**Kick-off: robot vacuum cleaner and mop with lidar**

Our client sells home appliances under its own brand, online only. It needs a floor robot that maps the home by lidar, then sweeps, vacuums and wet-mops in one pass. This is a middle-priced product, and cost matters at every piece. Plan for 100,000 a year. Processes and suppliers are open.

Targets:
- Turn on the spot in a 400 mm gap, bristles aside, and pass under furniture 110 mm high.
- Weigh under 4 kg dry.
- Drive at 0.25 m/s or more on hard floor and short carpet, and cross door sills of 18 mm.
- Suction 2,700 Pa; 2 hours' cleaning per charge.
- Hold at least 200 ml of water and 200 ml of dust.
- Sweep at least 5 mm past the body's flank on one side, to clean along walls.
- Stay off stairs, feel contact at the front and front flanks, and stop its wheels when lifted. Laser class 1.

The client's self-emptying dock exists, so its interfaces are fixed. The robot backs in, guided by infrared.
- The suction nozzle seals round an 18 mm square port, centred 27 mm above the floor and 30 mm left of the robot's centreline.
- Two sprung contacts in the floor plate give 19 V, 1.8 A. They stand 40 mm either side of the centreline, 285 mm ahead of the nozzle's seat.

Each robot travels alone by parcel and must survive 0.8 m drops in its carton. Returns in this trade come mostly from brushes choked with hair, and from owners who can't replace a worn part. Emptying, filling and clearing hair from the main brush and rolling supports must therefore need no tools. Battery and wear parts may need an ordinary cross-head screwdriver.

The robot works indoors among dust, pet hair and damp floors. Owners will rinse the dust container.

**Design reasoning**

**What the floor asks**

Dry mass is budgeted at 3.5 kg. With 0.3 kg of water and dust the robot weighs 3.8 × 9.81 = 37 N. If the two drive wheels carry it all, each takes 18.6 N.

- Carpet: rolling drag of about 0.15 × 37 = 5.6 N plus 2 N from the brush makes 7.6 N. That is 3.8 N × 0.035 m = 0.13 N m a wheel.
- Sill: from a standstill against a square 18 mm edge, a 35 mm wheel needs 18.6 N × 30.6 mm = 0.57 N m.
- Energy: 74.9 Wh (14.4 V × 5.2 Ah) at a mean 35 W gives 2.1 h.

**Fitting everything inside a turning circle**

| Choice | Alternative | Why it loses |
|---|---|---|
| Round body, 350 wide | Square front, for corners | In a 400 mm turning circle, a body that reaches as far ahead of its axle as to each side is only 283 mm across. The wheel pivots alone span 301 mm. |
| Wheel motor ahead of the tyre, spur gears in the arm | Motor in line with the axle | A 37.8 mm can inboard of the tyre reaches 71 mm from the centreline, into the brush tunnel, which reaches past 80. |
| Battery in front, bin behind | Both behind | 0.4 kg at 78 mm ahead balances 0.25 kg of water about 120 mm behind. |
| Blower in the body | Blower in the bin | 30 W at 14.4 V is 2.1 A through contacts that get wet. The bin's pump needs only 0.5 W. |
| Brush on a floating deck | Brush fixed in the floor | A fixed brush can't rise over carpet. |

The body is 80 mm high, and only the lidar's turret rises to 98. The scanner looks out through a 10 mm slot between four narrow posts.

**Getting over a sill**

The bumper's strip passes 21 mm above the floor. The caster's roller has its axis only 11 mm up, so it can't climb 18 mm. A skid on each side of it, ramped at 37 degrees, lifts the nose first.

Each wheel's gear case is also its suspension arm and swings 26 degrees, which lets the wheel drop 28 mm. The spring pulls 3.3 + 0.27 N/mm × 37.5 mm = 13.4 N on a 42 mm lever, so the tyre presses with 13.4 × 42 / 62 = 9 N. That is below the wheel's share of the weight, so on level floor the arm rests firmly against its housing.

**Drives**

| Axis | Needs | Has |
|---|---|---|
| Wheel | 0.13 N m at 82 rpm (0.3 m/s) | 385 motor, 57.7:1; 0.2 N m rated, 0.7 peak |
| Main roller | 0.045 N m at 1,100 rpm | 385 motor, 7.3:1; 0.045 N m rated, 0.12 peak |
| Side brush | 0.025 N m at 150 rpm | 500 motor, 31.5:1; 0.025 N m rated, 0.08 peak |
| Fan | 2,700 Pa | 60 mm impeller at 20,000 rpm |

At 0.7 N m the last wheel mesh carries 0.7 / 0.0144 = 49 N. On 5.7 mm of module 0.8 that is about 49 / (5.7 × 0.8 × 0.25) = 43 MPa at the tooth root, which acetal should bear for short peaks; this is to be tested.

The axle runs in two sintered bushes. The inner one sits inside the wheel, so the tyre's load overhangs it by 7 mm, against 18 mm between bushes.

The impeller's rim runs at 63 m/s, and ρu² is 4,700 Pa. A blower gives roughly 0.6 of that when shut, or 2,800 Pa. A 50 mm impeller at the same speed would stop near 2,000.

**Dirt, air and water**

The roller's deck pivots 56 mm ahead of its axis and floats 5.9 mm up and 2.4 down. A soft rubber bellows joins it to a fixed frame, so the dirt's way stays shut as it moves. The dust room wraps the tank in an L: 50 cm² × 5.2 cm is about 260 ml. The tank holds about the same.

The bin's slanted corner meets the blower's duct as a wedge, so its gasket is pressed and not wiped. One flap holds the dirt in. Another shuts the emptying port until the dock sucks it open.

**Feeling walls and edges**

The bumper moves back 4 mm. V-shaped windows in its strip turn a side knock into a push on that side's lever and switch. Four cliff sensors look down; the front pair sits 20 mm ahead of the caster's contact point. A cam opens a switch when a wheel hangs 20 mm down.

**Pieces at 100,000 a year**

| Pieces | Material | Process |
|---|---|---|
| Chassis, upper shell, bumper and strip, turret guard | PC-ABS | Injection moulding |
| Top panel, key, windows | PC | Injection moulding; panel and windows polished |
| Deck, guard, roller core, wheel housings and hubs, duct, bellows frame, bin, lids, mop plate | ABS | Injection moulding |
| Battery cover | ABS V0 | Injection moulding |
| Gear cases and covers | PA6-GF30 | Injection moulding |
| Pinions; first, third, idler and side gears; levers, latch, caps | Acetal | Injection moulding |
| Second, axle and roller gears; caster fork and rollers; side brush hub | PA6 | Injection moulding |
| Tyres | TPE | Moulded over the hubs |
| Axles; pivot, caster and tail pins; caster stem | C10C steel | Cold heading, axles knurled under their gears, zinc plated |
| Bellows; filler plug | CR; silicone | Compression moulding |
| Blades, gaskets, flaps, cloth | Rubber, foam, fabric | Die cutting |
| Charging pads; turret disc | Brass; aluminium | Stamping |
| Suspension springs; small springs | Spring steel; stainless steel | Wire coiling |

Moulded walls are mostly 2 to 2.4 mm, with 0.6 degrees of draft. Every gear mesh pairs acetal with nylon, except the lightly loaded first mesh of the wheels and side brush.

Bought in: motors, blower, class 1 lidar, battery, sensors, switches, pump, filter, bearings and screws.

**Wires that move**

Looms plug in round the main board's edge. They keep slack at each arm and at the deck. Service loops let the bumper, lidar, keys and battery be plugged in before they are seated.

**Assembly and the owner's hands**

Wheel modules, deck, side drive, caster and bin are built aside. The chassis takes sensors, caster, wheels, deck, side drive, duct, fan and board, all but the caster and its clip, charging pads and pivot pins from above. The bin slides in from behind. The upper shell arrives with lidar and keys fitted and is screwed on from below. Then come the bumper, mop, battery and brushes.

The owner pinches two latches to free the roller, and pulls the caster's roller and the tail roller out by hand. A pressed pin would hold the tail roller until it was punched out. Instead, a finger behind each end of the pin gives 0.25 mm, which strains the ABS by 1.5 × 1.6 × 0.25 / 6.4² = 1.5% and takes about 6 N. The side brush has one cross-head screw, the battery cover four.

**Check against the brief**

The model that follows misses one need in the stairs row and one in the tool-free row. Both hold up its release, and so do the tests still open below, the sill's among them, the carton's design and the costing.

| Target | Verdict |
|---|---|
| 400 mm gap, 110 mm high | Met: turns within 354 mm, 98 high |
| Under 4 kg dry | Expected: 3.5 kg is a budget, to be weighed |
| 0.25 m/s | Met by calculation: 0.3 m/s |
| 18 mm sill | To be tested: the nose clears it, and a standing start needs 0.57 N m against 0.7. At the brief's 4 kg dry it needs 4.3 × 9.81 / 2 × 0.0306 = 0.65 N m, so the wheel motors' current limit is set for 0.7, or 0.7 / 57.7 = 0.0121 N m at the motor before losses; the roller's 385 gives 0.12 / 7.3 = 0.0164. A limit of 0.5 would leave the sill to a run-up or an angled approach. The axles are knurled under their gears, whose press fit on smooth steel may slip at that torque. The last mesh sees 43 MPa, to be tested along with the tyres' grip: a standing start asks for 30.6 / 17 = 1.8, more than plain rubber gives, so the lugs must hook the edge |
| 2,700 Pa | To be tested: the blower is bought to that rating, but the estimate of 2,800 Pa when shut leaves little over for leaks |
| 2 h | To be tested: 2.1 h at a mean of 35 W, but only with a new battery run right down, and not at full suction throughout, when the blower alone takes 30 W. The buyer must say whether the 2 h are meant at 2,700 Pa: that would leave 74.9 / 2 − 30 = 7 W for all else, which is too little, so the battery would have to grow |
| 200 ml water, 200 ml dust | Met: about 260 each |
| 5 mm past the flank | Met: 9 mm, right side only |
| Stairs, contact, lifting | To be tested going forward. Missed in reverse: no cliff sensor looks down behind the wheels, so reversing near stairs relies on the map. One must be added behind each drive wheel, clear of the mop; how far back it must sit to stop the robot in time has to be worked out. With a full tank the tail may sink over the edge before a sensor close behind the wheels sees it |
| Laser class 1 | Met by the bought module |
| Dock | Port and pads are at the given places, and the charger's 16.8 V × 1.5 A = 25 W stays within the dock's 19 V × 1.8 A = 34 W; the nozzle's seal round the flap is to be tested, and so is homing by the infrared receivers in front and behind |
| Tool-free care, cross-head repair | Met for bin, tank, main brush, caster, tail roller, side brush and battery. Missed at the drive wheels: their screws face inboard, so the whole module must come out, after the bumper and the top. A cross-head screwdriver is enough for that, as a screw driven from above stands in a groove of each pivot pin, where a clip would call for pliers. Question to the buyer: may clearing hair from the drive wheels need that screwdriver too? If not, a wheel that comes off by hand has to be worked out |
| Rinsing the dust container | To be tested: the pump and its contacts stay in the bin |
| 0.8 m carton drops | To be tested; a screwed cover and foam pad hold the battery, but the carton and its padding aren't in the model yet and must be designed first |
| Middle price | Not costed: pieces, moulds and assembly have to be priced before release |

Trade-offs I accept:
- The bellows resists the deck, so by its own weight the roller may follow a hollow only about 1.4 mm; this estimate needs a test.
- With a full tank and no mop, the robot can tip back half a degree onto its tail roller.
- The wheel bearings have no seal but the overlap of hub and boss. Whether that keeps out dust, hair and damp stays open: it must be run among them before release, and a seal added at the hub if they get in.
- The main brush has no speed sensor; its motor current must reveal a jam.

design.py (build123d, millimetres) builds the pieces and their assembly, and ends with product, the parts list, where each made piece names the folder of its shop programs. Its other words: bodies: what moves as one, the first standing still; joins: how the copies of a body hold; joints: a tree, each at 0 in the pose drawn; after: joints that move first; stops: copies that meet at the end of a range; couples: gears, screws, belts and cables; followers: pushed along until they touch; rolls: how it runs on the floor; springs: their two ends; cables: drawn only; order: each copy with the way it comes from, and how far; show: about six seconds of the product at work; comes_out: pulls right out; along: threaded on before the wire is fixed; slings: cloth or cord fast to two bodies; bends: pressed aside as the other moves; limbs: a latch, tab or flap that bends as part of its piece; yearly: how many are made in a year; spec: the ratings, loads, sizes and flows of such a product; drives: what moves each axis; tools: tool points with their payload. Part 1 of 4:

FILE: design.py
"""Round robot vacuum and mop with lidar. It drives toward -y; +x is its left side."""
import math
from itertools import accumulate

from build123d import *


# ---------------------------------------------------------------- moulding practice and screws
WALL, THIN, DRAFT = 2.4, 2.0, 0.6
NO_DRAFT = 3.05  # walls as low as this are left straight
SIDES = (1, -1)  # left, right
BIG, BIG_PILOT, BIG_HOLE, BIG_BOSS = 2.9, 2.3, 3.4, 6.8  # ST2.9 thread-forming screws
SMALL, SMALL_PILOT, SMALL_HOLE, SMALL_BOSS = 2.2, 1.75, 2.7, 5.4  # ST2.2 thread-forming screws
HEAD_ROOM = 5.2  # counterbore for an ST2.2 head
WASHER, WASHER_T = 9, 0.8  # ISO 7093 M3
BARB = 1  # reach of a square hook
LEAD_IN = 0.4  # chamfer of bores and journals
FAR = 200  # past the rim

# ---------------------------------------------------------------- skin
BODY_R, TOP, HEIGHT = 175, 80, 98
RIM_CHAMFER = 4
PANEL_R, PANEL_T = 162, 2.5
PANEL_PINS = [(0, 50), (0, -146)]
SHELL_FOOT, SHELL_START = 17, 13  # lower edge of the rear wall, and its front ends
DECK_TOP = TOP - PANEL_T
DECK = DECK_TOP - WALL  # underside of the upper shell
LEDGE_R, LEDGE_TOP = 166.4, 77.4  # the bumper's flange slides on it
BUMPER_FOOT, BUMPER_END, BUMPER_TRAVEL = 24, 4, 4  # its strip passes over a 20 sill
BUMPER_SWAY, SWAY_BACK = 2.5, 1.75  # a knock on the flank cams it back, onto the lever of that side
FLANGE_R, FLANGE_AHEAD = 164.7, 1.5  # inner edge of the bumper's top flange
BAND_R, BAND_TOP, BAND_SLOPE, BAND_HALF = 177, 32, 3, 70
STRIP_R, STRIP_T, STRIP_SINK = 165, 3, 1.8
STRIP_SCREW_R, STRIP_SCREW_AT = 174.5, (-66, -38, -13, 13, 38, 66)
STRIP_RELIEF_R, STRIP_RELIEF_AT, STRIP_END_X = 170.3, (58, 76), 161  # it passes the wheel wells
GUIDE_X, GUIDE_Y, GUIDE_D, GUIDE_FOOT = 167.6, -8, 4.4, 20.8  # posts that hold the bumper against its springs; their washers carry the ends of its strip
FRONT_WINDOW, FRONT_WINDOW_Z = (45, 17), 55
SIDE_WINDOW, SIDE_WINDOW_Z, SIDE_WINDOW_AT = (12, 32), 44, 81
WINDOW_SINK = 0.8
WINDOW_LAP, WINDOW_FLANGE = 2, 2
TURRET_R, TURRET_SLOT, COLLAR_R, COLLAR_TOP = 35.5, 91, 37.6, 81
DISC_R, DISC_T, POSTS, POST_W, POST_T = 34.8, 0.8, 4, 4, 3.4
KEY_Y, KEY_D = -119, 32
KEY_AXIS, KEY_TRUNNION, KEY_SKIRT, KEY_FLOOR = 75.9, 3, 75.7, 73.6
KEY_STEM, KEY_STEM_D, KEY_GAP = 7, 2.4, 0.2
GRILLE_X, GRILLE_Z, GRILLE_H = (88, 116), (38, 43, 48, 53, 58), 2.6
REAR_EYE_AT, REAR_EYE_Z, REAR_EYE_SEAT, REAR_EYE_D = (-82.5, 143.5), 48, 44, 6  # it guides the robot backward onto the dock's nozzle

# ---------------------------------------------------------------- chassis
FLOOR, FLOOR_R = 12, 156
FLOOR_TOP = FLOOR + WALL
LIP, LIP_IN, LIP_R, REAR_LIP_R = 24.3, 158.2, 167.8, 172.2
LIP_TOP = LIP + WALL
POD_LIP, POD_IN = 19.8, 160.5  # the bowl bulges round the front corners of the wheel wells
SKI_Y, SKI_ANGLE = -145, 37  # the nose of the bowl rises from here
WALL_TOP, TALL_WALL = DECK - 0.2, 2.8
POST_TOP, POST_D, POST_BORE = 58, 11.4, 7.2
FRONT_POSTS, REAR_POSTS = [(38, -104.5), (-38, -104.5)], [(162, 27), (-162, 27), (88, 124), (-88, 124)]
BOARD_POSTS = [(72, -47), (-72, -47)]
FLOOR_RIBS, RIB_TOP = [(0, 45, -30, -30), (62, 104.5, -30, -30), (10, 10, -55.5, -16), (35, 35, -55.5, -24), (66, 66, -42, -16), (76.5, 104.5, -64, -64), (76, 104, 112, 112)], 20
BATTERY, BATTERY_Y, CELL_D = (135, 38, 38), -78, 18  # eight 18650 cells
BATTERY_WELL, BATTERY_ROOF = (-68.8, 75, -98, -58), 52
BATTERY_LEAD, BATTERY_SOCKET = (69, 18, 43), 11  # gap in the end of the well that the plug passes: its start, width and sill
COVER, COVER_SINK = (-76, 80, -110, -45), 1.2
COVER_SCREWS = [(18, -50.5), (-18, -50.5), (62, -105.2), (-62, -105.2)]
CLIFF, CLIFF_TOWER = (18, 7), 20.4
CLIFF_AT = [(r, s * bearing, seat) for r, bearing, seat in ((150, 16, CLIFF_TOWER), (149, 53.5, FLOOR_TOP)) for s in SIDES]  # the front pair looks down 20 ahead of the caster
PAD_X, PAD_Y, PAD_W, PAD_T, PAD_LEG = 40, -122, 16, 0.4, 6
SPEAKER_AT = (-112, 78)
MOP_SENSOR_AT, MOP_SENSOR, MAGNET = (-92, 101), (8, 10, 3), (6, 5)
MAIN_BOARD, BOARD_T = (-80, 80, -109, -43), 1.6
KEY_BOARD, KEY_BOARD_Z, KEY_BOARD_X, KEY_SOCKET_X = (64, 24), 66, 27.5, 17
TACT_H, TACT_TRAVEL = 5, 0.25  # 6 x 6 x 5 tactile switch
SKID_X, SKID_RAMP = 25.2, [(-158.6, 21.6), (-135, 4), (-122, 4), (-110.5, 12.5)]  # lift the caster onto a 20 sill

# ---------------------------------------------------------------- loudspeaker
SPEAKER_D = 28  # outside diameter
SPEAKER_H = 5  # depth over all
SPEAKER_RIM = 2  # width of the gasket on the rim
SPEAKER_RIM_H = 0.6  # gasket thickness
SPEAKER_TRAY = 2.6  # basket depth, rim to floor
SPEAKER_FLOOR = 22  # diameter of the basket's floor
SPEAKER_CUP = 13.5  # magnet cup diameter
SPEAKER_VENT = 2.2  # vents in the floor

# ---------------------------------------------------------------- gear cases
CASE_H, GEAR_FOOT, GEAR_FACE, GEAR_LONG = 13.5, 2.6, 4, 10.3
GEAR_TOP = GEAR_FOOT + GEAR_LONG
GEAR_PIN, GEAR_BORE, GEAR_ROOM, GEAR_RIM = 2, 2.15, 0.8, 1.3
PIN_FOOT, PIN_LONG = 0.9, 14  # the gear pins stand in blind holes at both ends
PINION_FOOT, PINION_FACE, PINION_HUB = 2.3, 5, 4.6
PILOT_D, PILOT_LONG, PILOT_BOSS = 2, 3.5, 4.6  # two pegs lead each cover before its holes meet the gear pins
BACKLASH = 0.1  # modules off each tooth
# module, teeth, profile shift
PINION = (0.5, 14, 0.3)
FIRST = (0.5, 30, -0.3), (0.5, 14, 0.3)
SECOND = (0.5, 40, -0.3), (0.6, 14, 0.3)
THIRD = (0.6, 44, -0.3), (0.8, 12, 0.3)
AXLE_GEAR, SIDE_GEAR = (0.8, 36, -0.3), (0.6, 72, -0.3)
IDLER, ROLLER_GEAR = (0.6, 32, -0.3), (0.6, 36, 0.3)
# can, length, boss, boss height, shaft, shaft length, pitch of its two screws
MOTOR_385, MOTOR_500, MOTOR_300 = (27.7, 37.8, 10, 2, 2.3, 12, 16), (32, 19.6, 6.2, 1.7, 2, 11.5, 17), (24.4, 12.3, 6, 1.2, 2, 8, 17)

# ---------------------------------------------------------------- wheel modules
TRACK, WHEEL_R, WHEEL_W, RIM_R, TREAD_R, LUGS = 235, 35, 18, 29, 32.5, 20
ARM_X = TRACK / 2 + WHEEL_W / 2 + 1  # inner face of the gear case
PIVOT, PIVOT_D, DROP = (-62, -9), 4, 26  # from the axle; degrees of drop
PIVOT_LUGS = (102.5, 150.6)  # their outer faces
PIVOT_LUG_IN, PIVOT_SCREW_X, PIVOT_CORE = 145, 148.2, 2.6  # the outer lug holds a screw that stands in the pin's groove
WHEEL_WAYS = (172, 205, 150, 120)  # from each gear to the next, starting at the axle
ARM_SCREWS, ARM_PILOTS = [(0, 19.5), (-34, 19.5), (-52, -11), (13, -14.5)], [(18, 0), (-35, -18)]
FENDER_R, FENDER_AT = (36.2, 38.1), (234, 296)  # it swings with the arm and shuts the well ahead of the tread
SPRING_PIN, SPRING_X, SPRING_D, SPRING_WIRE, HOOK_Y, HOOK_W = (-60, 33), 135.5, 7, 0.8, 35.5, 4
WHEEL_WELL, CURB_TOP, TYRE_HOLE, ARM_HOLE = (106.5, 147, -70, 38.5), 25, -41, -55.5
PEG_Y, PEG_D = -31, 5  # where the drop stop lands
HOUSING_FRONT, BROW_Y, TYRE_ROOF, HOUSING_EAR = -24, -29, 72, 3
HOUSING_SCREWS = [(120, 45), (152.4, -2)]
AXLE_D, AXLE_END, AXLE_HEX, RUN = 6, 4, 5, 0.04  # sintered bushes 6 x 10 x 10 and 4 x 8 x 4
AXLE_TIP, AXLE_SHOULDER, AXLE_STEP, BUSH_FOOT = -15.5, -9.5, (10.9, 11.7), -8
SWITCH_T, SWITCH_PITCH, SWITCH_FREE, SWITCH_HINGE, SWITCH_LEVER, SWITCH_LIFT = 5.8, 6.5, 7.8, (-5.4, 5.3), 10.8, 12.5  # 13 x 6 lever microswitch
DROP_SWITCH_X, DROP_GAP = 121, 0.7
CAM_R, CAM_NOSE, CAM_AT = 6.4, 1, 165  # lets the drop switch go when the wheel hangs 20 down

# ---------------------------------------------------------------- caster and bumper levers
CASTER_Y, CASTER_TRAIL, CASTER_D, CASTER_W, CASTER_PIN = -131, 7, 22, 16, 3
CASTER_NECK, CASTER_THROAT = 2.2, 1.7  # the ends of the pin snap into the cheeks, so that the roller pulls out by hand
CASTER_LIP, CASTER_SLOT, CASTER_SLOT_AHEAD, CASTER_SLOT_TOP = 0.1, 1, 1.4, 16.5  # lip of the fixed jaw; the slot that frees the finger lies ahead of the pin's seat
CASTER_WELL, CASTER_ROOF, CASTER_BOSS, STEM_D = 45, 28.6, 42, 5
FORK_D, FORK_TOP, FORK_FOOT, CHEEK_T = 41, 26.6, 17.4, 2.8
LEVER_AT, LEVER_Z, LEVER_T, LEVER_TIP_AT, LEVER_TAIL, LEVER_JOURNAL = (33.5, -157.5), 44, 3, 32, 30, 6
LEVER_SPRING_Y, LEVER_SPRING_SEAT, LEVER_SPRING_D, BUMP_SWITCH_Y = -146.5, 19, 5, -134

# ---------------------------------------------------------------- main brush
BRUSH_Y, BRUSH_Z, BRUSH_R, BLADE_R, ROLLER_TURN = 22, 20, 21, 20.4, 20  # bristles and blades bend on the floor
TUNNEL_R, TUNNEL_X, TUNNEL_FOOT = 22, (-84, 82), -14
DECK_PIVOT, DECK_ARM_X, DECK_ARM_H, DECK_STOP_X, STUB_D = -56, 50, 4, 58, 5
FLOAT, SAG, GUARD_SKID_X = 6, 2.5, 79.8  # degrees up and down from where the guard's skids ride on a level floor
DECK_HOLE = (-101, 101, -10, 52.5)
SADDLE_X, CAP_SCREW = 51.6, (56.3, -43)
BRUSH_WAYS = (110, 165, 160)  # from the roller to the idler, the cluster and the motor
BRUSH_SCREWS, BRUSH_EARS = [(13.5, -8), (-29, 5), (-14, 35.5)], [(-27, 0), (13, 22)]
BRUSH_PILOTS = [(12, 9), (-40.5, 40)]
OUTLET = (37, 7, 23.5)  # half width, sill and head of the way to the bin, from the roller's axis
IDLE_W, IDLE_END, CLIP_X, CLIP_W, CLIP_LUG = 18, -96, 65, 10, 25.8
PINCH_X, PINCH_Y, PINCH_Z, PINCH_T = 25, (-31.7, -24.7), (-9.5, 10.2), 1.8  # the two U latches of the guard
ROLLER_X, BLADE_X, CORE_R, BLADE_T, PEG_AF = (-81, 78.5), (-73, 77), 8, 1.5, 7
BRISTLE_X, BACKING = (-69, 77), 3  # square channel of a strip brush
MOUTH, LIP_T = 16.2, 3.5  # half width of the guard's opening, and its rubber lip
SPIGOT, SPIGOT_LONG, COLLAR = 1.3, 3, 1.2
FOLD, FOLD_WALL, FOLD_CREST, FOLD_SLANT = 6.3, 0.8, 1, 72  # the bellows, of 30 Shore A, folds as the deck floats
FRAME_X, FRAME_Y, FRAME_T, FRAME_TOP, FRAME_SCREW, FRAME_SEAT = 46, 59.6, 2.8, 52, (52, 56.2), 34

# ---------------------------------------------------------------- side brush, fan and lidar
SIDE_AT, SIDE_Z, SIDE_WAYS = (-99, -100), 43, (35, 10, 60)
SIDE_SCREWS, SIDE_EARS = [(2, -26), (9, 24.5), (52, 36)], [(21, -26), (21, 36)]
SIDE_PILOTS = [(-10.5, -22.5), (51, 17.5)]
SIDE_SHAFT, SIDE_AF, SIDE_HUB, SIDE_ARM, SIDE_REACH, SIDE_ARMS, SIDE_TURN = 8, 5.4, (4.6, 10.2), 17, 85, 2, 140  # it sweeps 9 past the flank
FAN_AT, FAN_R, FAN_INLET, FAN_NOZZLE, IMPELLER_D = (108.5, 80), 34, 30, 130, 60
FAN_EARS, FAN_EAR_R = (130, -47), 40
DUCT_ROOF, AIR_SILL, AIR_W, AIR_LAND = 32, 19, 34, 3.6
FAN_GAP, FAN_SEAL_T, FAN_MOUNT_T, FAN_SLEEVE, FAN_EAR_D = 2.6, 4, 3, 5.4, 10.6  # the gap squeezes foam by 35% and rubber by 13%
GASKET_T, GASKET_GAP, INLET_SEAL_T, INLET_SEAL_W = 3, 2.1, 4, 5  # the bin squeezes both by 30%, and they push it out when its latch is pressed
LIDAR_TOP, LIDAR_BASE, LIDAR_EAR, LIDAR_EAR_T, LIDAR_MOTOR_AT = 69, 60, 32.5, 1.6, (-50.5, -7)
LIDAR_R, LIDAR_HEAD, LIDAR_EYE, BELT_Z, BELT_D, PULLEYS = 31, 94, 86, 65.5, 1.5, (60, 9)

# ---------------------------------------------------------------- bin, tank and mop
BAY_X, BAY_Y, RAIL_X, LINTEL = 74, 61.4, 66, 73
BIN_X, BIN_Y, BIN_R, BIN_BACK, BIN_FOOT, BIN_TOP, BIN_WALL, BIN_STOP_X = 73, 62, 174.5, 163, 14.6, 70, 2.2, 50
WEDGE_X, WEDGE_ANGLE, WEDGE_MID, WEDGE_END = 64, 11.5, 23.5, 107.6  # the slanted corner that seats on the duct's gasket without wiping it
TANK_X, TANK_Y, PUMP_ROOM = 13.6, 93, (-50, 131.5)  # 250 ml of water; the dust room round it takes as much
FILTER_X, FILTER_T, FILTER_WAY, SPONGE_T = 46.5, 12, (66.5, 158.5, 19, 65.5), 3
PLEATS, BAND_W, BAND_SQUEEZE = 36, 6, 0.9  # 260 cm2 of paper; a foam band seals the cartridge all round
LID_X, LID_SEAT, SEAL_T, SEAL_W = 17.6, 68, 3, 3.2  # the dust lid's foam frame is squeezed on the rim by a third
TAB_X, TAB_W, TAB_CATCH = 44, 10, 58
PORT_X, PORT_Z, PORT, FLAP_T, INLET_FLAP_T, FLAP_LAP, FLAP_HINGE = 30, 27, (18, 18), 1.5, 0.5, 2, 5
BAR, BAR_PEG, BAR_PEG_X, INLET_BARS = (22, 5), 2.4, 6.5, (-28, 0, 28)  # clamp bars of the flaps
LATCH_W, LATCH_Y, LATCH_LEDGE, LATCH_TRAVEL, LATCH_STEM, LATCH_SEAT, TONGUE = 26, 156, 46, 3, (164, 4), 36, (16, 167.8, 171.6)
FILLER_AT, FILLER_D, PLUG_SQUEEZE, VENT_D = (-28, 120), 14, 0.3, 0.8
TUBE_D, TUBE_Z, TUBE_GATE = 3, 65.6, 7
PUMP_AT, PUMP_SIZE, PUMP_BARB, DRIP_AT, VALVE, CONTACT_Y = (-60.5, 150), (14, 38), 5, (-55.5, 136.5), (7, 12, 2.6), 138.5
TAIL_Y, TAIL_Z, TAIL_D, TAIL_W = 161, 7.5, 12, 8  # 1.5 off the floor, it catches the robot when a full tank tips it back
TAIL_NECK, TAIL_THROAT, TAIL_LIP, TAIL_SLOT, TAIL_SLOT_BEHIND, TAIL_SLOT_TOP = 1.6, 1.35, 0.1, 0.8, 1, 13.4  # its pin snaps in as the caster's does, but the finger is behind it
MOP_X, MOP_Y, MOP_R, MOP_Z, MOP_RIM, CLOTH_T, CLOTH_Y = 120, 58, 168, 4, 11.4, 4, 73
HOOK_X, HOOK_Z, HOOK_LONG, HOOK_LIP, HOOK_TRAVEL, DETENT_Y = 60, 11.6, 9, 2.5, 10, 112
HOOKS = [(1, 84), (1, 140), (-1, 84), (-1, 124)]  # side and place; uneven, so that the plate goes on one way only


# ---------------------------------------------------------------- outlines
def polar(r, angle, start=(0, 0)):
    return start[0] + r * math.cos(math.radians(angle)), start[1] + r * math.sin(math.radians(angle))


def rim(r, bearing):
    """A place on the body, in degrees from the nose toward the left."""
    return polar(r, bearing - 90)


def turned(point, angle, about=(0, 0)):
    dx, dy = point[0] - about[0], point[1] - about[1]
    return polar(math.hypot(dx, dy), math.degrees(math.atan2(dy, dx)) + angle, about)


def lean(height):
    """What the draft takes off a wall over that height."""
    return height * math.tan(math.radians(DRAFT))


def both(*points):
    return [(s * x, y) for s in SIDES for x, y in points]


def rect(x0, x1, y0, y1, r=0, grow=0):
    with BuildSketch() as sketch:
        with Locations(((x0 + x1) / 2, (y0 + y1) / 2)):
            size = abs(x1 - x0) + 2 * grow, abs(y1 - y0) + 2 * grow
            RectangleRounded(*size, r) if r else Rectangle(*size)
    return sketch.sketch


def centred(w, h, r=0, at=(0, 0)):
    return rect(at[0] - w / 2, at[0] + w / 2, at[1] - h / 2, at[1] + h / 2, r)


def discs(d, *points):
    with BuildSketch() as sketch:
        with Locations(*(points or [(0, 0)])):
            Circle(d / 2)
    return sketch.sketch


def ring(outer, inner, *points):
    return discs(outer, *points) - discs(inner, *points)


def oval(w, h, grow=0):
    with BuildSketch() as sketch:
        SlotOverall(max(w, h) + 2 * grow, min(w, h) + 2 * grow, rotation=90 * (h > w))
    return sketch.sketch


def hexagon(flats):
    with BuildSketch() as sketch:
        RegularPolygon(flats / 2, 6, major_radius=False)
    return sketch.sketch


def outline(*points):
    area = sum(a[0] * b[1] - b[0] * a[1] for a, b in zip(points, points[1:] + points[:1]))
    return Sketch([Face(Wire.make_polygon(points if area > 0 else points[::-1]))])


def sector(r0, r1, start, end):
    """Part of a ring on the body, between two bearings."""
    with BuildSketch() as sketch:
        with BuildLine():
            ThreePointArc(rim(r1, start), rim(r1, (start + end) / 2), rim(r1, end))
            Line(rim(r1, end), rim(r0, end))
            ThreePointArc(rim(r0, end), rim(r0, (start + end) / 2), rim(r0, start))
            Line(rim(r0, start), rim(r1, start))
        make_face()
    return sketch.sketch


def tangents(circles):
    """The circles (centre, radius) that a band round them all touches, each with the angles at which it lies on."""
    reach = lambda c, a: polar(1, a)[0] * c[0][0] + polar(1, a)[1] * c[0][1] + c[1]
    outer = [max(circles, key=lambda c: reach(c, a + 0.37)) for a in range(360)]
    order = [c for c, before in zip(outer, outer[-1:] + outer) if c != before]
    leave = [math.degrees(math.atan2(q[1] - p[1], q[0] - p[0]) - math.acos((r - s) / math.dist(p, q))) for (p, r), (q, s) in zip(order, order[1:] + order[:1])]
    return [(p, r, a, a + (b - a) % 360) for (p, r), a, b in zip(order, leave[-1:] + leave, leave)]


def band(circles):
    arcs = tangents(circles)
    with BuildLine() as line:
        for (p, r, a, b), (q, s, c, _) in zip(arcs, arcs[1:] + arcs[:1]):
            ThreePointArc(polar(r, a, p), polar(r, (a + b) / 2, p), polar(r, b, p))
            Line(polar(r, b, p), polar(s, c, q))
    return line.wire()


def wrap(*circles):
    face = Face(band(circles))
    return Sketch([face if face.normal_at().Z > 0 else -face])


def tip_radius(gear):
    module, count, shift = gear
    return module * (count / 2 + 1 + shift)


def teeth(gear):
    """20 degree involute teeth, the first on +x."""
    module, count, shift = gear
    pressure = math.radians(20)
    base, root, tip = module * count / 2 * math.cos(pressure), module * (count / 2 - 1.25 + shift), tip_radius(gear)
    involute = lambda a: math.tan(a) - a
    half = lambda r: math.degrees((math.pi / 2 + 2 * shift * math.tan(pressure) - BACKLASH) / count + involute(pressure) - involute(math.acos(min(base / r, 1))))
    foot = base if base > root + 0.15 * module else root
    flank, pitch, edges = (foot, (foot + tip) / 2, tip), 360 / count, []
    for k in range(count):
        rising, falling = ([polar(r, k * pitch + way * half(r)) for r in flank] for way in (-1, 1))
        start, end = polar(root, k * pitch - half(foot)), polar(root, k * pitch + half(foot))
        edges += [Edge.make_three_point_arc(*rising), Edge.make_three_point_arc(rising[-1], polar(tip, k * pitch), falling[-1]), Edge.make_three_point_arc(*falling[::-1]),
                  Edge.make_three_point_arc(end, polar(root, (k + 0.5) * pitch), polar(root, (k + 1) * pitch - half(foot)))]
        if foot > root:
            edges += [Edge.make_line(start, rising[0]), Edge.make_line(falling[0], end)]
    face = Face(Wire(edges))
    return Sketch([face if face.normal_at().Z > 0 else -face])


# ---------------------------------------------------------------- features
ALONG_X = Plane.YZ  # sketch in y and z, height along +x
ALONG_Y = Plane(origin=(0, 0, 0), x_dir=(1, 0, 0), z_dir=(0, -1, 0))  # sketch in x and z, height along -y


def drafted(sketch, root, tip, draft=None, on=Plane.XY):
    """The sketch drawn from root to tip; it narrows toward the tip by the mould's draft."""
    draft = DRAFT * (abs(tip - root) > NO_DRAFT) if draft is None else draft
    plane, solids = on.offset(root), []
    way = plane.z_dir * math.copysign(1, tip - root)
    for face in sketch.faces():
        solid = Solid.extrude(plane * face, way * abs(tip - root))
        walls = [f for f in solid.faces() if abs(f.normal_at().dot(way)) < 0.5]
        solids.append(solid.draft(walls, Plane(plane.origin, z_dir=way), draft) if draft else solid)
    return Part(solids)


def pad(sketch, root, tip, draft=None, on=Plane.XY):
    add(drafted(sketch, root, tip, draft, on))


def pocket(sketch, mouth, floor, draft=None, on=Plane.XY):
    add(drafted(sketch, mouth, floor, draft, on), mode=Mode.SUBTRACT)


def spun(*profile):
    """A section of (radius, height) points turned about z."""
    return Solid.revolve(Face(Wire.make_polygon([(0, r, z) for r, z in profile])), 360, Axis.Z)


def barb(face, foot, catch):
    """A clip that catches toward the front: a lead-in above its nose."""
    return section((face - BARB, foot), (face + 3, foot), (face + 3, catch + 4), (face + 0.6, catch + 4), (face - BARB, catch + 1.3))


def countersink(d, mouth, way, *points, size=LEAD_IN):
    """The lead-in of bores that run up or down z from their mouth."""
    cone = spun((0, mouth), (d / 2 + size, mouth), (d / 2, mouth + way * size), (0, mouth + way * size))
    add([Pos(at) * cone for at in points or [(0, 0)]], mode=Mode.SUBTRACT)


def journal(d, root, tip, *points):
    """Pegs or a journal with a lead-in at the tip."""
    peg = spun((0, root), (d / 2, root), (d / 2, tip - math.copysign(LEAD_IN, tip - root)), (d / 2 - LEAD_IN, tip), (0, tip))
    add([Pos(at) * peg for at in points or [(0, 0)]])


def section(*profile):
    """A section of (y, z) points drawn right across."""
    return drafted(outline(*profile), -FAR, FAR, 0, ALONG_X)


def mirrored(part):
    with BuildPart() as piece:
        add(part)
        mirror(about=Plane.YZ, mode=Mode.REPLACE)
    return piece.part


def flat(sketch, thickness):
    with BuildPart() as piece:
        extrude(sketch, thickness, dir=(0, 0, 1))
    return piece.part


def lathed(*profile):
    with BuildPart() as piece:
        add(spun(*profile))
    return piece.part


# ---------------------------------------------------------------- gear trains: (driven, driver) from the output back to the motor
WHEEL_MESHES = [(AXLE_GEAR, THIRD[1]), (THIRD[0], SECOND[1]), (SECOND[0], FIRST[1]), (FIRST[0], PINION)]
BRUSH_MESHES = [(ROLLER_GEAR, IDLER), (IDLER, SECOND[1]), (SECOND[0], PINION)]
SIDE_MESHES = [(SIDE_GEAR, SECOND[1]), (SECOND[0], FIRST[1]), (FIRST[0], PINION)]


def centres(meshes, ways):
    return list(accumulate(zip(meshes, ways), lambda at, step: polar(step[0][0][0] * (step[0][0][1] + step[0][1][1]) / 2, step[1], at), initial=(0, 0)))


def phases(meshes, ways, first=0):
    """How far each gear is turned, so that tooth meets gap."""
    return list(accumulate(zip(meshes, ways), lambda turn, step: step[1] + 180 + (180 - (turn - step[1]) * step[0][0][1]) / step[0][1][1], initial=first))


WHEEL_TRAIN, BRUSH_TRAIN, SIDE_TRAIN = centres(WHEEL_MESHES, WHEEL_WAYS), centres(BRUSH_MESHES, BRUSH_WAYS), centres(SIDE_MESHES, SIDE_WAYS)
PIVOT_Y, PIVOT_Z = PIVOT[0], WHEEL_R + PIVOT[1]
PIVOT_SCREW = (PIVOT_SCREW_X, PIVOT_Y + (PIVOT_CORE + SMALL) / 2 + 0.1)
SPRING_Z = WHEEL_R + SPRING_PIN[1]
ARM_STOP = WHEEL_R + ARM_SCREWS[0][1] + SMALL_BOSS / 2
DROP_SWITCH_Y = polar(CAM_R, CAM_AT, PIVOT)[0] - CAM_NOSE - SWITCH_HINGE[1] - DROP_GAP
BUMP_SWITCH_X = LEVER_AT[0] - LEVER_T / 2 - SWITCH_FREE
DECK_PIVOT_Y = BRUSH_Y + DECK_PIVOT
SADDLE_TOP = BRUSH_Z + STUB_D / 2 + 0.15
DECK_R = TUNNEL_R + WALL
DECK_STOP_Z = polar(-DECK_PIVOT, FLOAT, (0, BRUSH_Z))[1] + DECK_R
DECK_REST = BRUSH_Z - DECK_ARM_H - (DECK_HOLE[2] - DECK_PIVOT_Y) * math.tan(math.radians(SAG))
SIDE_FOOT = SIDE_Z - CASE_H - THIN
SIDE_BOSSES = [(SIDE_AT[0] + x, SIDE_AT[1] - y) for x, y in SIDE_EARS]
FAN_BOSSES = [polar(FAN_EAR_R, a, FAN_AT) for a in FAN_EARS]
FAN_Z = DUCT_ROOF + WALL + FAN_GAP
FAN_CLAMP = FAN_Z + THIN + FAN_GAP
LIDAR_SCREWS = both((LIDAR_EAR, LIDAR_EAR), (LIDAR_EAR, -LIDAR_EAR))
BIN_FLOOR = BIN_FOOT + WALL
SHOULDER = TOP - RIM_CHAMFER


def motor_screws(train, ways, motor):
    return [polar(motor[6] / 2, ways[-1] + turn, train[-1]) for turn in (90, -90)]


# ---------------------------------------------------------------- chassis
def under_bowl(rise, lip, lip_in):
    slope = (lip_in - FLOOR_R) / (lip - FLOOR)
    inward = rise * (math.hypot(1, slope) - slope)
    return spun((0, -FAR), (0, FLOOR + rise), (FLOOR_R - inward, FLOOR + rise), (lip_in - inward, lip + rise), (2 * FAR, lip + rise), (2 * FAR, -FAR))


def under_chassis(rise=0):
    """All that lies under the bowl, or under a skin that far above its underside."""
    start, top = (SKI_Y + rise * math.tan(math.radians(SKI_ANGLE / 2)), FLOOR + rise), LIP + rise - 1
    ski = section((-FAR, FLOOR - 1), (start[0], FLOOR - 1), start, (start[0] - (top - start[1]) / math.tan(math.radians(SKI_ANGLE)), top), (-FAR, top))
    wells = Sketch() + [rect(s * WHEEL_WELL[0], s * (WHEEL_WELL[1] + 3.2), WHEEL_WELL[2] - 2.8, PEG_Y, 4 - rise, -rise) for s in SIDES]
    return under_bowl(rise, LIP, LIP_IN) + ski - (drafted(wells, LIP_TOP + 1, FLOOR - 1) - under_bowl(rise, POD_LIP, POD_IN))


def battery_room():
    return drafted(rect(*BATTERY_WELL, 1.6), FLOOR, BATTERY_ROOF)


def cliff_outlines(sensors, grow_x, grow_y):
    return Sketch() + [Pos(rim(r, a)) * Rot(0, 0, a) * centred(CLIFF[0] + 2 * grow_x, CLIFF[1] + 2 * grow_y) for r, a, _ in sensors]


def pivot_bore(side):
    return drafted(discs(PIVOT_D + 0.1, (PIVOT_Y, PIVOT_Z)), side * 2 * FAR, side * (PIVOT_LUGS[0] - 0.5), 0, ALONG_X)


def switch_pins(x, y, along):
    return discs(1.95, *[polar(s * SWITCH_PITCH / 2, along, (x, y)) for s in SIDES])


def make_chassis():
    x0, x1, y0, y1 = WHEEL_WELL
    caster, rear = (0, CASTER_Y), rect(-FAR, FAR, SHELL_START + 0.5, FAR)
    with BuildPart() as chassis:
        # bowl with the lip that the bumper strip hooks under, and the tabs that the bumper's bosses land on
        tabs = (Sketch() + [sector(LIP_R - 2, BODY_R, a - 1.5, a + 1.5) for a in STRIP_SCREW_AT[1:-1]]) & discs(2 * (skin(LIP_TOP) - WALL), (0, BUMPER_TRAVEL))
        pad(discs(2 * LIP_R) + tabs + (discs(2 * REAR_LIP_R) & rear), FLOOR, LIP_TOP, 0)
        add(under_chassis(WALL), mode=Mode.INTERSECT)
        # bin bay: rails, stops, guide ribs and walls, notched for the bellows' frame, the lid's tab, the duct and the contacts
        pocket(rect(-BAY_X - 1, BAY_X + 1, BAY_Y, FAR), FLOOR_TOP, LIP_TOP, 0)
        pocket(rect(-RAIL_X, RAIL_X, BIN_Y + 1, FAR), FLOOR, FLOOR_TOP)
        bay = rect(-BAY_X, BAY_X, BAY_Y, FAR)
        pad((rect(-BAY_X, BAY_X, BAY_Y, FAR, grow=TALL_WALL) - bay) & discs(2 * REAR_LIP_R - 1), FLOOR, WALL_TOP)
        guide = BIN_X - lean(BIN_TOP - BIN_FLOOR) + 0.25
        pad((rect(-BAY_X, BAY_X, BAY_Y, FAR, grow=1) - rect(-guide, guide, BIN_Y + lean(BIN_TOP - BIN_FLOOR), FAR + 1) - rect(-BIN_STOP_X, BIN_STOP_X, 0, FAR)) & discs(2 * FLOOR_R - 6), FLOOR_TOP, BIN_FLOOR)
        pocket(centred(2 * FRAME_X + 2, 8, at=(0, BAY_Y - 1)) + rect(WEDGE_X - 5, BAY_X + 6, BAY_Y - 5, WEDGE_END), DECK, FLOOR_TOP)
        pocket(centred(2 * WEDGE_X - 6, 8, at=(0, BAY_Y - 1)), DECK, FRAME_SEAT)
        pocket(centred(8, 12.1, at=(-BAY_X - 1, CONTACT_Y)), DECK, BIN_TOP - 8)
        pad(discs(BIG_BOSS, *both(FRAME_SCREW)), FLOOR_TOP, FRAME_SEAT)
        pad(centred(2 * FRAME_X - 4, 1.6, at=(0, FRAME_Y - FRAME_T - 0.9)), FLOOR_TOP, FLOOR_TOP + 1.5)  # backs the frame's foot
        # seats of the rear receiver, the mop sensor and the front cliff sensors
        pad(rect(REAR_EYE_AT[0] - 5, -BAY_X - 1.5, REAR_EYE_AT[1] - 1.5, REAR_EYE_AT[1] + 1.5), FLOOR, REAR_EYE_SEAT)
        pad(switch_pins(*REAR_EYE_AT, 0), REAR_EYE_SEAT, REAR_EYE_SEAT + 3, 0)
        pad(centred(MOP_SENSOR[0] + 3, MOP_SENSOR[1] + 3, 1, MOP_SENSOR_AT) - centred(MOP_SENSOR[0] + 0.2, MOP_SENSOR[1] + 0.2, at=MOP_SENSOR_AT), FLOOR_TOP, FLOOR_TOP + 2)
        pad(cliff_outlines(CLIFF_AT[:2], 3.2, 2.9), FLOOR, CLIFF_TOWER)
        # battery well, caster well and stem boss
        pad(rect(*BATTERY_WELL, 4, grow=WALL), FLOOR, BATTERY_ROOF + WALL)
        pad(discs(CASTER_WELL + 2 * WALL, caster), FLOOR, CASTER_ROOF + WALL)
        pad(discs(STEM_D + 4.6, caster), CASTER_ROOF + 1, CASTER_BOSS)
        # posts for the upper shell and the main board, and ribs under the board's plugs
        pad(discs(POST_D, *FRONT_POSTS, *REAR_POSTS), FLOOR, POST_TOP)
        pad(discs(POST_D - 3, *BOARD_POSTS), FLOOR, POST_TOP)
        pad(Sketch() + [centred(1.6, 8, at=at) for at in both((66, -93), (20, -64))], BATTERY_ROOF + WALL, POST_TOP)
        pad(discs(SMALL_BOSS, *COVER_SCREWS), FLOOR, BRUSH_Z)
        pad(discs(SMALL_BOSS, *SIDE_BOSSES), FLOOR, SIDE_FOOT)
        pad(discs(BIG_BOSS, *FAN_BOSSES), FLOOR, DUCT_ROOF)
        pad(discs(BIG_BOSS, *both(*HOUSING_SCREWS)), FLOOR, CURB_TOP)
        pad(ring(SPEAKER_D + 3.6, SPEAKER_D + 0.2, SPEAKER_AT), FLOOR_TOP, FLOOR_TOP + 3)
        # rib along the deck's opening; the deck's arms land in its notches when the robot is lifted
        pad(rect(DECK_HOLE[0], DECK_HOLE[1], DECK_HOLE[2] - WALL, DECK_HOLE[2]), FLOOR_TOP, BRUSH_Z - DECK_ARM_H)
        pocket(Sketch() + [centred(6, 6, at=at) for at in both((DECK_ARM_X, DECK_HOLE[2]))], BRUSH_Z - DECK_ARM_H, DECK_REST)
        for s in SIDES:
            # curb of the wheel well, pivot lugs and the ribs that carry the drop switch
            well = (s * x0, s * x1, y0, y1)
            pad(rect(*well, 3.4, grow=WALL) - rect(*well, 1), FLOOR, CURB_TOP)
            pad(rect(s * PIVOT_LUGS[0], s * x0, PIVOT_Y - 4.4, PIVOT_Y + 4.4) + rect(s * PIVOT_LUG_IN, s * PIVOT_LUGS[1], PIVOT_Y - 4.4, PIVOT_Y + 5.2), FLOOR, PIVOT_Z + 4.6)
            pad(Sketch() + [centred(2.8, 5.6, at=(s * DROP_SWITCH_X + side * SWITCH_PITCH / 2, DROP_SWITCH_Y + 1)) for side in SIDES], FLOOR, CURB_TOP)
            pad(switch_pins(s * DROP_SWITCH_X, DROP_SWITCH_Y, 0), CURB_TOP, CURB_TOP + 4, 0)
            # saddle of the brush deck and the boss of its cap
            pad(rect(s * SADDLE_X, s * (SADDLE_X + 3), DECK_PIVOT_Y - 5.2, DECK_PIVOT_Y + 5.2), FLOOR_TOP, SADDLE_TOP)
            pad(discs(BIG_BOSS, (s * CAP_SCREW[0], CAP_SCREW[1])), FLOOR_TOP, SADDLE_TOP)
            pocket(Pos(DECK_PIVOT_Y, BRUSH_Z + STUB_D / 2) * oval(STUB_D, 2 * STUB_D, 0.05), s * (SADDLE_X - 1), s * (SADDLE_X + 4), 0, ALONG_X)
            # bumper lever's post, spring seat and switch wall
            post = (s * LEVER_AT[0], LEVER_AT[1])
            pad(discs(LEVER_JOURNAL + 2.8, post), FLOOR, LEVER_Z - LEVER_T / 2 - 0.1)
            pad(discs(LEVER_JOURNAL, post), LEVER_Z - LEVER_T / 2 - 0.1, LEVER_Z + LEVER_T / 2 + 0.1, 0)
            pad(rect(s * (LEVER_SPRING_SEAT - WALL), s * (LEVER_SPRING_SEAT + 2.5), LEVER_SPRING_Y - 4.6, LEVER_SPRING_Y + 4.6), FLOOR, LEVER_Z + 3.5)
            pocket(rect(s * LEVER_SPRING_SEAT, s * (LEVER_SPRING_SEAT + 4), LEVER_SPRING_Y - 2.7, LEVER_SPRING_Y + 2.7), LEVER_Z + 3.5, CASTER_ROOF + WALL)
            pad(rect(s * (LEVER_SPRING_SEAT - 1), s * (LEVER_SPRING_SEAT + 2), LEVER_SPRING_Y - 0.8, LEVER_SPRING_Y + 0.8), CASTER_ROOF + WALL, LEVER_Z - LEVER_SPRING_D / 2 - 0.1)
            pad(centred(3.4, 13, at=(s * BUMP_SWITCH_X, BUMP_SWITCH_Y)), FLOOR, LEVER_Z - SWITCH_T / 2)
            pad(switch_pins(s * BUMP_SWITCH_X, BUMP_SWITCH_Y, 90), LEVER_Z - SWITCH_T / 2, LEVER_Z + 1, 0)
            # inner walls behind the bumper and behind its end gaps
            for start, end, top in ((87, 95.5, WALL_TOP), (38 if s > 0 else 58, 74, WALL_TOP), (16, 36, LEVER_Z - 4)):
                pad(sector(LEDGE_R - TALL_WALL, LEDGE_R, *sorted((s * start, s * end))) - centred(2 * FAR, 14, at=(0, PIVOT_Y)), LIP_TOP, top)
            # ribs that stiffen the floor
            pad(Sketch() + [rect(s * a, s * b, c, d, grow=0.8) for a, b, c, d in FLOOR_RIBS], FLOOR_TOP, RIB_TOP)
        pad(sector(LEDGE_R - TALL_WALL, LEDGE_R, -8, 8), LIP_TOP, LEVER_Z - 4)
        add(under_chassis(), mode=Mode.SUBTRACT)
        for end in (LIP_TOP, GUIDE_FOOT):
            pad(discs(GUIDE_D, *both((GUIDE_X, GUIDE_Y))), LIP + WALL / 2, end)
        # a skid on each side of the caster
        ramp = section(*SKID_RAMP, (SKID_RAMP[-1][0], LIP), (SKID_RAMP[0][0], LIP)) & under_chassis(WALL / 4)
        add(ramp & drafted(Sketch() + [centred(WALL, 2 * FAR, at=at) for at in both((SKID_X, 0))], LIP, 0))
        # rooms and bores from below
        add(battery_room(), mode=Mode.SUBTRACT)
        pocket(cliff_outlines(CLIFF_AT[:2], 1, 0.7), FLOOR, CLIFF_TOWER - WALL)
        pocket(cliff_outlines(CLIFF_AT[:2], 0.1, 0.1), CLIFF_TOWER - WALL, CLIFF_TOWER)
        pad(Sketch() + [rect(-BATTERY_WELL[0] - 1, BATTERY_WELL[1] + 1, y - 0.9, y + 0.9) for y in (BATTERY_Y - 11, BATTERY_Y + 11)], BATTERY_ROOF, FLOOR_TOP)  # leave a way for the pack's lead
        pocket(discs(CASTER_WELL, caster), FLOOR, CASTER_ROOF)
        pocket(discs(STEM_D + 0.15, caster), CASTER_ROOF, CASTER_BOSS, 0)
        pocket(discs(POST_BORE, *FRONT_POSTS, *REAR_POSTS), FLOOR, POST_TOP - WALL)
        pocket(discs(POST_BORE - 2.6, *BOARD_POSTS), FLOOR, POST_TOP - 9)
        pocket(discs(BIG_HOLE, *FRONT_POSTS, *REAR_POSTS), POST_TOP, POST_TOP - WALL)
        start, wide, sill = BATTERY_LEAD
        pocket(rect(start, BATTERY_WELL[1] + 5, BATTERY_Y - wide / 2, BATTERY_Y + wide / 2, 2), BATTERY_ROOF + WALL, sill)
        # pilot holes
        pocket(discs(BIG_PILOT, *BOARD_POSTS), POST_TOP, POST_TOP - 9, 0)
        pocket(discs(BIG_PILOT, *FAN_BOSSES), DUCT_ROOF, FLOOR_TOP, 0)
        pocket(discs(BIG_PILOT, *both(*HOUSING_SCREWS)), CURB_TOP, FLOOR_TOP, 0)
        pocket(discs(SMALL_PILOT, *both(PIVOT_SCREW)), PIVOT_Z + 4.6, PIVOT_Z - 3, 0)
        pocket(discs(BIG_PILOT, *both(LEVER_AT)), LEVER_Z + LEVER_T, LEVER_Z - 9, 0)
        pocket(discs(3.8, *both(LEVER_AT)), FLOOR, LEVER_Z - 9)
        pocket(discs(BIG_PILOT, *both(CAP_SCREW)), SADDLE_TOP, FLOOR_TOP, 0)
        pocket(discs(BIG_PILOT, *both(FRAME_SCREW)), FRAME_SEAT, FLOOR_TOP, 0)
        pocket(discs(SMALL_PILOT, *SIDE_BOSSES), SIDE_FOOT, RIB_TOP - 2, 0)
        pocket(discs(SMALL_PILOT, *both((GUIDE_X, GUIDE_Y))), GUIDE_FOOT, LIP_TOP, 0)
        pocket(discs(SMALL_PILOT, *COVER_SCREWS), FLOOR, BRUSH_Z - 1.5, 0)
        # openings in the floor
        pocket(discs(SPEAKER_D - 2 * SPEAKER_RIM, SPEAKER_AT), FLOOR_TOP, FLOOR_TOP - 0.8)
        holes = [rect(*DECK_HOLE, 2), discs(SIDE_SHAFT + 5.2, SIDE_AT), discs(3, SPEAKER_AT, *[polar(4.9 * n, k * 360 / (7 * n), SPEAKER_AT) for n in (1, 2) for k in range(7 * n)])]
        holes += cliff_outlines(CLIFF_AT[2:], 0.1, 0.1).faces()
        holes += [centred(1.2, PAD_LEG + 0.1, at=(x + s * (PAD_W - PAD_T) / 2, y)) for x, y in both((PAD_X, PAD_Y)) for s in SIDES]
        holes += [outline(*[(s * x, y) for x, y in ((x0 + 0.5, y1 - 0.5), (x1 - 0.5, y1 - 0.5), (x1 - 0.5, ARM_HOLE + 7.5), (x1 - 3.2, ARM_HOLE), (ARM_X - 1, ARM_HOLE), (ARM_X - 1, TYRE_HOLE), (x0 + 0.5, TYRE_HOLE))]) for s in SIDES]
        pocket(Sketch() + holes, FLOOR, FLOOR_TOP)
        pocket(Sketch() + [centred(18, 24, 2, at) for at in both((PINCH_X, DECK_HOLE[2]))], RIB_TOP, FLOOR)  # finger room at the guard's latches
        pocket(Sketch() + [rect(s * (PIVOT_LUGS[1] - 0.05), s * FAR, PIVOT_Y - 3.6, PIVOT_Y + 3.6) for s in SIDES], LIP, LIP_TOP)  # way of the pivot pins' heads
        add([pivot_bore(s) for s in SIDES], mode=Mode.SUBTRACT)
    return chassis.part


def make_battery_cover():
    with BuildPart() as cover:
        pad(rect(*COVER, 6), FLOOR, FLOOR - WALL)
        pad(rect(*BATTERY_WELL, 1.4, grow=-0.3) - rect(*BATTERY_WELL, grow=-1.7), FLOOR, FLOOR + 1.4)  # locates it in the well
        pocket(discs(HEAD_ROOM, *COVER_SCREWS), FLOOR - WALL, FLOOR - WALL + COVER_SINK)
        pocket(discs(SMALL_HOLE, *COVER_SCREWS), FLOOR - WALL, FLOOR)
    return cover.part


def make_battery_pad():
    return flat(centred(100, 26, 3), 3)


PAD_BEND, PAD_RISE, PAD_BARB = 0.4, 8, 0.4


def pad_leg():
    """Half the outline of a leg: across it, and up from the pad's face."""
    catch = PAD_T + WALL + 0.1
    return [(PAD_LEG / 2, catch), (PAD_LEG / 2 + PAD_BARB, catch), (PAD_LEG / 2 - 1, PAD_RISE)]


def make_charging_pad():
    with BuildPart() as contact:
        with BuildSketch(ALONG_Y):
            RectangleRounded(PAD_W, 4 * PAD_RISE, PAD_BEND + PAD_T, align=(Align.CENTER, Align.MIN))
            with Locations((0, PAD_T)):
                RectangleRounded(PAD_W - 2 * PAD_T, 4 * PAD_RISE, PAD_BEND, align=(Align.CENTER, Align.MIN), mode=Mode.SUBTRACT)
        extrude(amount=PAD_W / 2, both=True)
        half = [(PAD_LEG / 2, 0), *pad_leg()]
        add(drafted(outline(*half, *[(-u, v) for u, v in half[::-1]]), -PAD_W, PAD_W, 0, ALONG_X), mode=Mode.INTERSECT)
        pad(centred(PAD_W - 4, PAD_W), 0, PAD_T)
        pocket(discs(2, (0, PAD_W / 2 - 2.5)), 0, PAD_T)  # pilot hole of the strip
    return contact.part


# ---------------------------------------------------------------- upper shell, panel, key and turret
def skin(z):
    """The body's radius at that height."""
    return BODY_R - lean(z - SHELL_FOOT)


def side_wall(foot, inner):
    """Section of the outer wall, with the chamfered rim and the flange that runs in to that radius."""
    crest = skin(SHOULDER) - RIM_CHAMFER
    return [(skin(foot), foot), (skin(SHOULDER), SHOULDER), (crest, TOP), (inner, TOP), (inner, TOP - WALL), (crest, TOP - WALL), (skin(SHOULDER) - WALL, SHOULDER), (skin(foot) - WALL, foot)]


def mid_wall():
    """All that lies inside the middle of the outer wall."""
    return spun((0, 0), (skin(0) - WALL / 2, 0), (skin(SHOULDER) - WALL / 2, SHOULDER - 0.4), (skin(SHOULDER) - RIM_CHAMFER, TOP - WALL / 2), (0, TOP - WALL / 2))


def shell_openings():
    return [drafted(rect(-FAR, FAR, -FAR, SHELL_START + lean(TOP - SHELL_FOOT)), SHELL_FOOT - 1, TOP + 1), drafted(rect(-BAY_X - 0.2, BAY_X + 0.2, BAY_Y, FAR), SHELL_FOOT - 1, LINTEL)]


def grille():
    slots = Sketch() + [centred(GRILLE_X[1] - GRILLE_X[0] + 1.5, GRILLE_H + 1.5, 1.5, (s * sum(GRILLE_X) / 2, z)) for s in SIDES for z in GRILLE_Z]
    return drafted(slots + discs(REAR_EYE_D + 1, (REAR_EYE_AT[0], REAR_EYE_Z)), -FAR, -122, on=ALONG_Y)


def make_upper_shell():
    key = (0, KEY_Y)
    key_bosses = both((KEY_BOARD_X, KEY_Y))
    with BuildPart() as shell:
        add(spun(*side_wall(SHELL_FOOT, PANEL_R + 0.3)))
        pad(ring(2 * (PANEL_R + 0.3 + WALL), 2 * PANEL_R + 0.6), DECK, TOP - WALL)
        add(shell_openings(), mode=Mode.SUBTRACT)
        add(grille(), mode=Mode.SUBTRACT)  # exhaust, sound and the rear receiver
        # deck under the top panel, and the ledge under the bumper's flange
        pad(discs(2 * PANEL_R + 0.6), DECK, DECK_TOP)
        pad((discs(2 * (LEDGE_R + FLANGE_AHEAD), (0, FLANGE_AHEAD)) & rect(-FAR, FAR, -FAR, SHELL_START - 1)) + (discs(2 * (PANEL_R + 0.3 + WALL)) & rect(-FAR, FAR, -FAR, SHELL_START + 1)), DECK, LEDGE_TOP)
        # stiffening ribs
        ribs = [rect(-100, 100, y - 0.7, y + 0.7) for y in (-96, -70, -44, 44)] + [rect(x - 0.7, x + 0.7, -96, 44) for x in (-100, -72, -44, 44, 72, 100)]
        ribs += [rect(x - 0.7, x + 0.7, 44, 150) for x in (-45, -15, 15, 45)] + [sector(153, 154.4, -80, 80)]
        pad(Sketch() + ribs, DECK, LINTEL)
        # bosses for the chassis screws, the lidar and the key board
        pad(discs(BIG_BOSS, *REAR_POSTS), DECK, POST_TOP)
        pad(discs(BIG_BOSS, *FRONT_POSTS), DECK, POST_TOP + BOARD_T)
        pad(discs(BIG_BOSS, *LIDAR_SCREWS), DECK, LIDAR_TOP + THIN)
        pad(discs(SMALL_BOSS, *key_bosses), DECK, KEY_BOARD_Z + BOARD_T)
        # posts that the brush deck lands on when it is pushed up
        pad(discs(BIG_BOSS + 1, *both((DECK_STOP_X, BRUSH_Y))), DECK, DECK_STOP_Z)
        pocket(discs(BIG_BOSS - 2.2, *both((DECK_STOP_X, BRUSH_Y))), DECK_STOP_Z, DECK)
        pocket(discs(BIG_PILOT, *FRONT_POSTS, *REAR_POSTS), POST_TOP, DECK, 0)
        pocket(discs(BIG_PILOT, *LIDAR_SCREWS), LIDAR_TOP, DECK_TOP, 0)
        pocket(discs(SMALL_PILOT, *key_bosses), KEY_BOARD_Z, DECK, 0)
        # cup of the key, with the notches that it rocks in
        pad(discs(KEY_D + 6, key) + centred(KEY_D + 15, KEY_TRUNNION + 4, at=key), DECK, KEY_FLOOR - 1.4)
        pocket(discs(KEY_D + 2, key), DECK_TOP, KEY_FLOOR)
        pocket(Pos(KEY_Y, KEY_AXIS + KEY_TRUNNION / 2) * oval(KEY_TRUNNION + 0.2, 2 * KEY_TRUNNION + 0.1), -KEY_D / 2 - 4.9, KEY_D / 2 + 4.9, 0, ALONG_X)
        pocket(discs(KEY_D - 8, key), KEY_FLOOR, KEY_FLOOR - 1.4)
        pocket(discs(2 * COLLAR_R + 0.8) + discs(3.2, PANEL_PINS[0]) + Pos(PANEL_PINS[1]) * oval(3.2, 5), DECK, DECK_TOP)
    return shell.part


def make_top_panel():
    with BuildPart() as panel:
        Cylinder(PANEL_R, PANEL_T, align=(Align.CENTER, Align.CENTER, Align.MIN))
        fillet(panel.edges().group_by(Axis.Z)[-1], 0.6)
        pocket(discs(2 * COLLAR_R + 0.4) + discs(KEY_D + 0.8, (0, KEY_Y)), 0, PANEL_T)
        pad(discs(3, *PANEL_PINS), 0, -THIN)  # locating pins
    return panel.part

def make_key():
    """About its rocking axis."""
    top, skirt = TOP - KEY_AXIS, KEY_SKIRT - KEY_AXIS
    with BuildPart() as key:
        pad(discs(KEY_D), 0, top)
        fillet(key.edges().group_by(Axis.Z)[-1], 0.5)
        pad(discs(KEY_D), 0, skirt)
        pad(discs(KEY_TRUNNION), -KEY_D / 2 - 4.5, KEY_D / 2 + 4.5, 0, ALONG_X)
        pocket(discs(KEY_D - 3.6), -KEY_TRUNNION / 2, top - THIN)
        pad(discs(KEY_STEM_D, (0, KEY_STEM), (0, -KEY_STEM)), top - THIN, KEY_BOARD_Z + BOARD_T + TACT_H + KEY_GAP - KEY_AXIS)  # stems on the two switches
    return key.part


def make_key_cushion():
    """Foam under the key's skirt, squeezed by 30%: two of them keep it level."""
    return flat(sector(KEY_D / 2 - 3.6, KEY_D / 2 + 0.7, -35, 35), 3)


def turret_core():
    """The room inside the guard, out to the middle of its walls."""
    bore = TURRET_R + 0.3 - lean(COLLAR_TOP - LIDAR_TOP)
    return spun((0, LIDAR_TOP), (bore + 1, LIDAR_TOP), (bore + 1, COLLAR_TOP - 1), (bore, COLLAR_TOP), (TURRET_R, TURRET_SLOT), (TURRET_R - 1, TURRET_SLOT + 1), (TURRET_R - 1, HEIGHT - THIN), (0, HEIGHT - THIN))


def make_turret_guard():
    cap = HEIGHT - DISC_T
    with BuildPart() as guard:
        pad(discs(2 * TURRET_R), TURRET_SLOT, cap)
        chamfer(guard.edges().group_by(Axis.Z)[-1], 0.5)
        pocket(discs(2 * (TURRET_R - THIN)), TURRET_SLOT, cap - THIN)
        pad(discs(2 * COLLAR_R), LIDAR_TOP, COLLAR_TOP)
        pad(wrap(*[(at, 5) for at in LIDAR_SCREWS]) + discs(2 * COLLAR_R + 5), LIDAR_TOP, LIDAR_TOP + THIN)  # flange
        pocket(discs(2 * TURRET_R + 0.6), LIDAR_TOP, COLLAR_TOP)
        pocket(discs(BIG_HOLE, *LIDAR_SCREWS), LIDAR_TOP, LIDAR_TOP + THIN)
        posts = Sketch() + [Rot(0, 0, k * 360 / POSTS) * rect(TURRET_R - POST_T, COLLAR_R, -POST_W / 2, POST_W / 2) for k in range(POSTS)]
        add(drafted(posts, HEIGHT - THIN, LIDAR_TOP) & turret_core())
    return guard.part


def make_turret_disc():
    return flat(discs(2 * DISC_R), DISC_T)


# ---------------------------------------------------------------- bumper
def facing(bearing, z):
    """A plane on the body's axis that looks out along that bearing."""
    return Plane(origin=(0, 0, z), x_dir=(*polar(1, bearing), 0), z_dir=(*rim(1, bearing), 0))


WINDOWS = [(FRONT_WINDOW, 0, FRONT_WINDOW_Z), *[(SIDE_WINDOW, s * SIDE_WINDOW_AT, SIDE_WINDOW_Z) for s in SIDES]]


def window_hole(size, bearing, z):
    """Drawn straight ahead or straight across, as the mould's slides run."""
    way = 90 * round(bearing / 90)
    depth, aside = polar(skin(z) - WALL / 2, bearing - way)
    return drafted(Pos(aside, 0) * oval(size[0] + WALL * abs(aside) / depth, size[1], 0.1), 2 * FAR, depth - 6, 0, facing(way, z))


def bumper_end():
    return drafted(rect(-FAR, FAR, BUMPER_END - lean(TOP - BUMPER_FOOT) / 2, FAR), BUMPER_FOOT - 1, TOP + 1)


STRIP_SCREWS = [rim(STRIP_SCREW_R, a) for a in STRIP_SCREW_AT]


def make_bumper():
    inner = skin(BUMPER_FOOT) - WALL
    with BuildPart() as bumper:
        pad(sector(inner + 0.6, BAND_R, -BAND_HALF, BAND_HALF), BUMPER_FOOT, BAND_TOP)
        add(spun((BAND_R + 1, BAND_TOP - 1.5 * BAND_SLOPE), (BAND_R + 1, BAND_TOP + 1), (BODY_R - 1, BAND_TOP + 1), (BODY_R - 1, BAND_TOP + BAND_SLOPE / 3)), mode=Mode.SUBTRACT)
        add(spun(*side_wall(BUMPER_FOOT, FLANGE_R - 5)))
        pocket(discs(2 * FLANGE_R, (0, -FLANGE_AHEAD)), TOP - WALL, TOP)
        add(bumper_end(), mode=Mode.SUBTRACT)
        # the band is cored between its screws
        pocket(Sketch() + [sector(inner - 1, BAND_R - WALL, a + 1.2, b - 1.2) for a, b in zip(STRIP_SCREW_AT, STRIP_SCREW_AT[1:])], BUMPER_FOOT, BAND_TOP - BAND_SLOPE - 2)
        pocket(discs(SMALL_PILOT, *STRIP_SCREWS), BUMPER_FOOT, BUMPER_FOOT + 6, 0)
        add([window_hole(*w) for w in WINDOWS], mode=Mode.SUBTRACT)
    return bumper.part


def make_bumper_strip():
    foot, front = BUMPER_FOOT - STRIP_T, rect(-FAR, FAR, -FAR, BUMPER_END - 0.3)
    depth = BUMPER_TRAVEL + 0.6  # the bumper lands on the chassis before the posts reach the end
    with BuildPart() as strip:
        ends = Sketch() + [rect(s * STRIP_END_X, s * FAR, GUIDE_Y - 11, FAR, 2) for s in SIDES]
        pad(((ring(2 * FAR, 2 * STRIP_R) + ends) & discs(2 * skin(BUMPER_FOOT)) & front) + sector(STRIP_R + 1, BAND_R, -BAND_HALF, BAND_HALF), BUMPER_FOOT, foot)
        pocket(Sketch() + [sector(STRIP_R - 1, STRIP_RELIEF_R, *sorted(s * a for a in STRIP_RELIEF_AT)) for s in SIDES], foot, BUMPER_FOOT)
        vee = wrap(*[(at, GUIDE_D / 2) for at in [(0, 0), *both((BUMPER_SWAY, -SWAY_BACK), (BUMPER_SWAY, -depth))]])
        pocket(Sketch() + [Pos(at) * vee for at in both((GUIDE_X, GUIDE_Y))], foot, BUMPER_FOOT)
        pocket(Sketch() + [wrap((rim(STRIP_SCREW_R, a), HEAD_ROOM / 2), (rim(BAND_R + 3, a), HEAD_ROOM / 2)) for a in STRIP_SCREW_AT], foot, foot + STRIP_SINK)
        pocket(discs(SMALL_HOLE, *STRIP_SCREWS), foot, BUMPER_FOOT)
    return strip.part


def shell_slice(size, grow, z, outer, inner):
    """What an oval cuts from a layer of the side wall, with z pointing out of the body."""
    layer = spun((skin(0) - outer, 0), (skin(TOP) - outer, TOP), (skin(TOP) - inner, TOP), (skin(0) - inner, 0))
    return facing(0, z).to_local_coords(layer) & drafted(oval(*size, grow), BODY_R - 12, BODY_R + 1, 0)
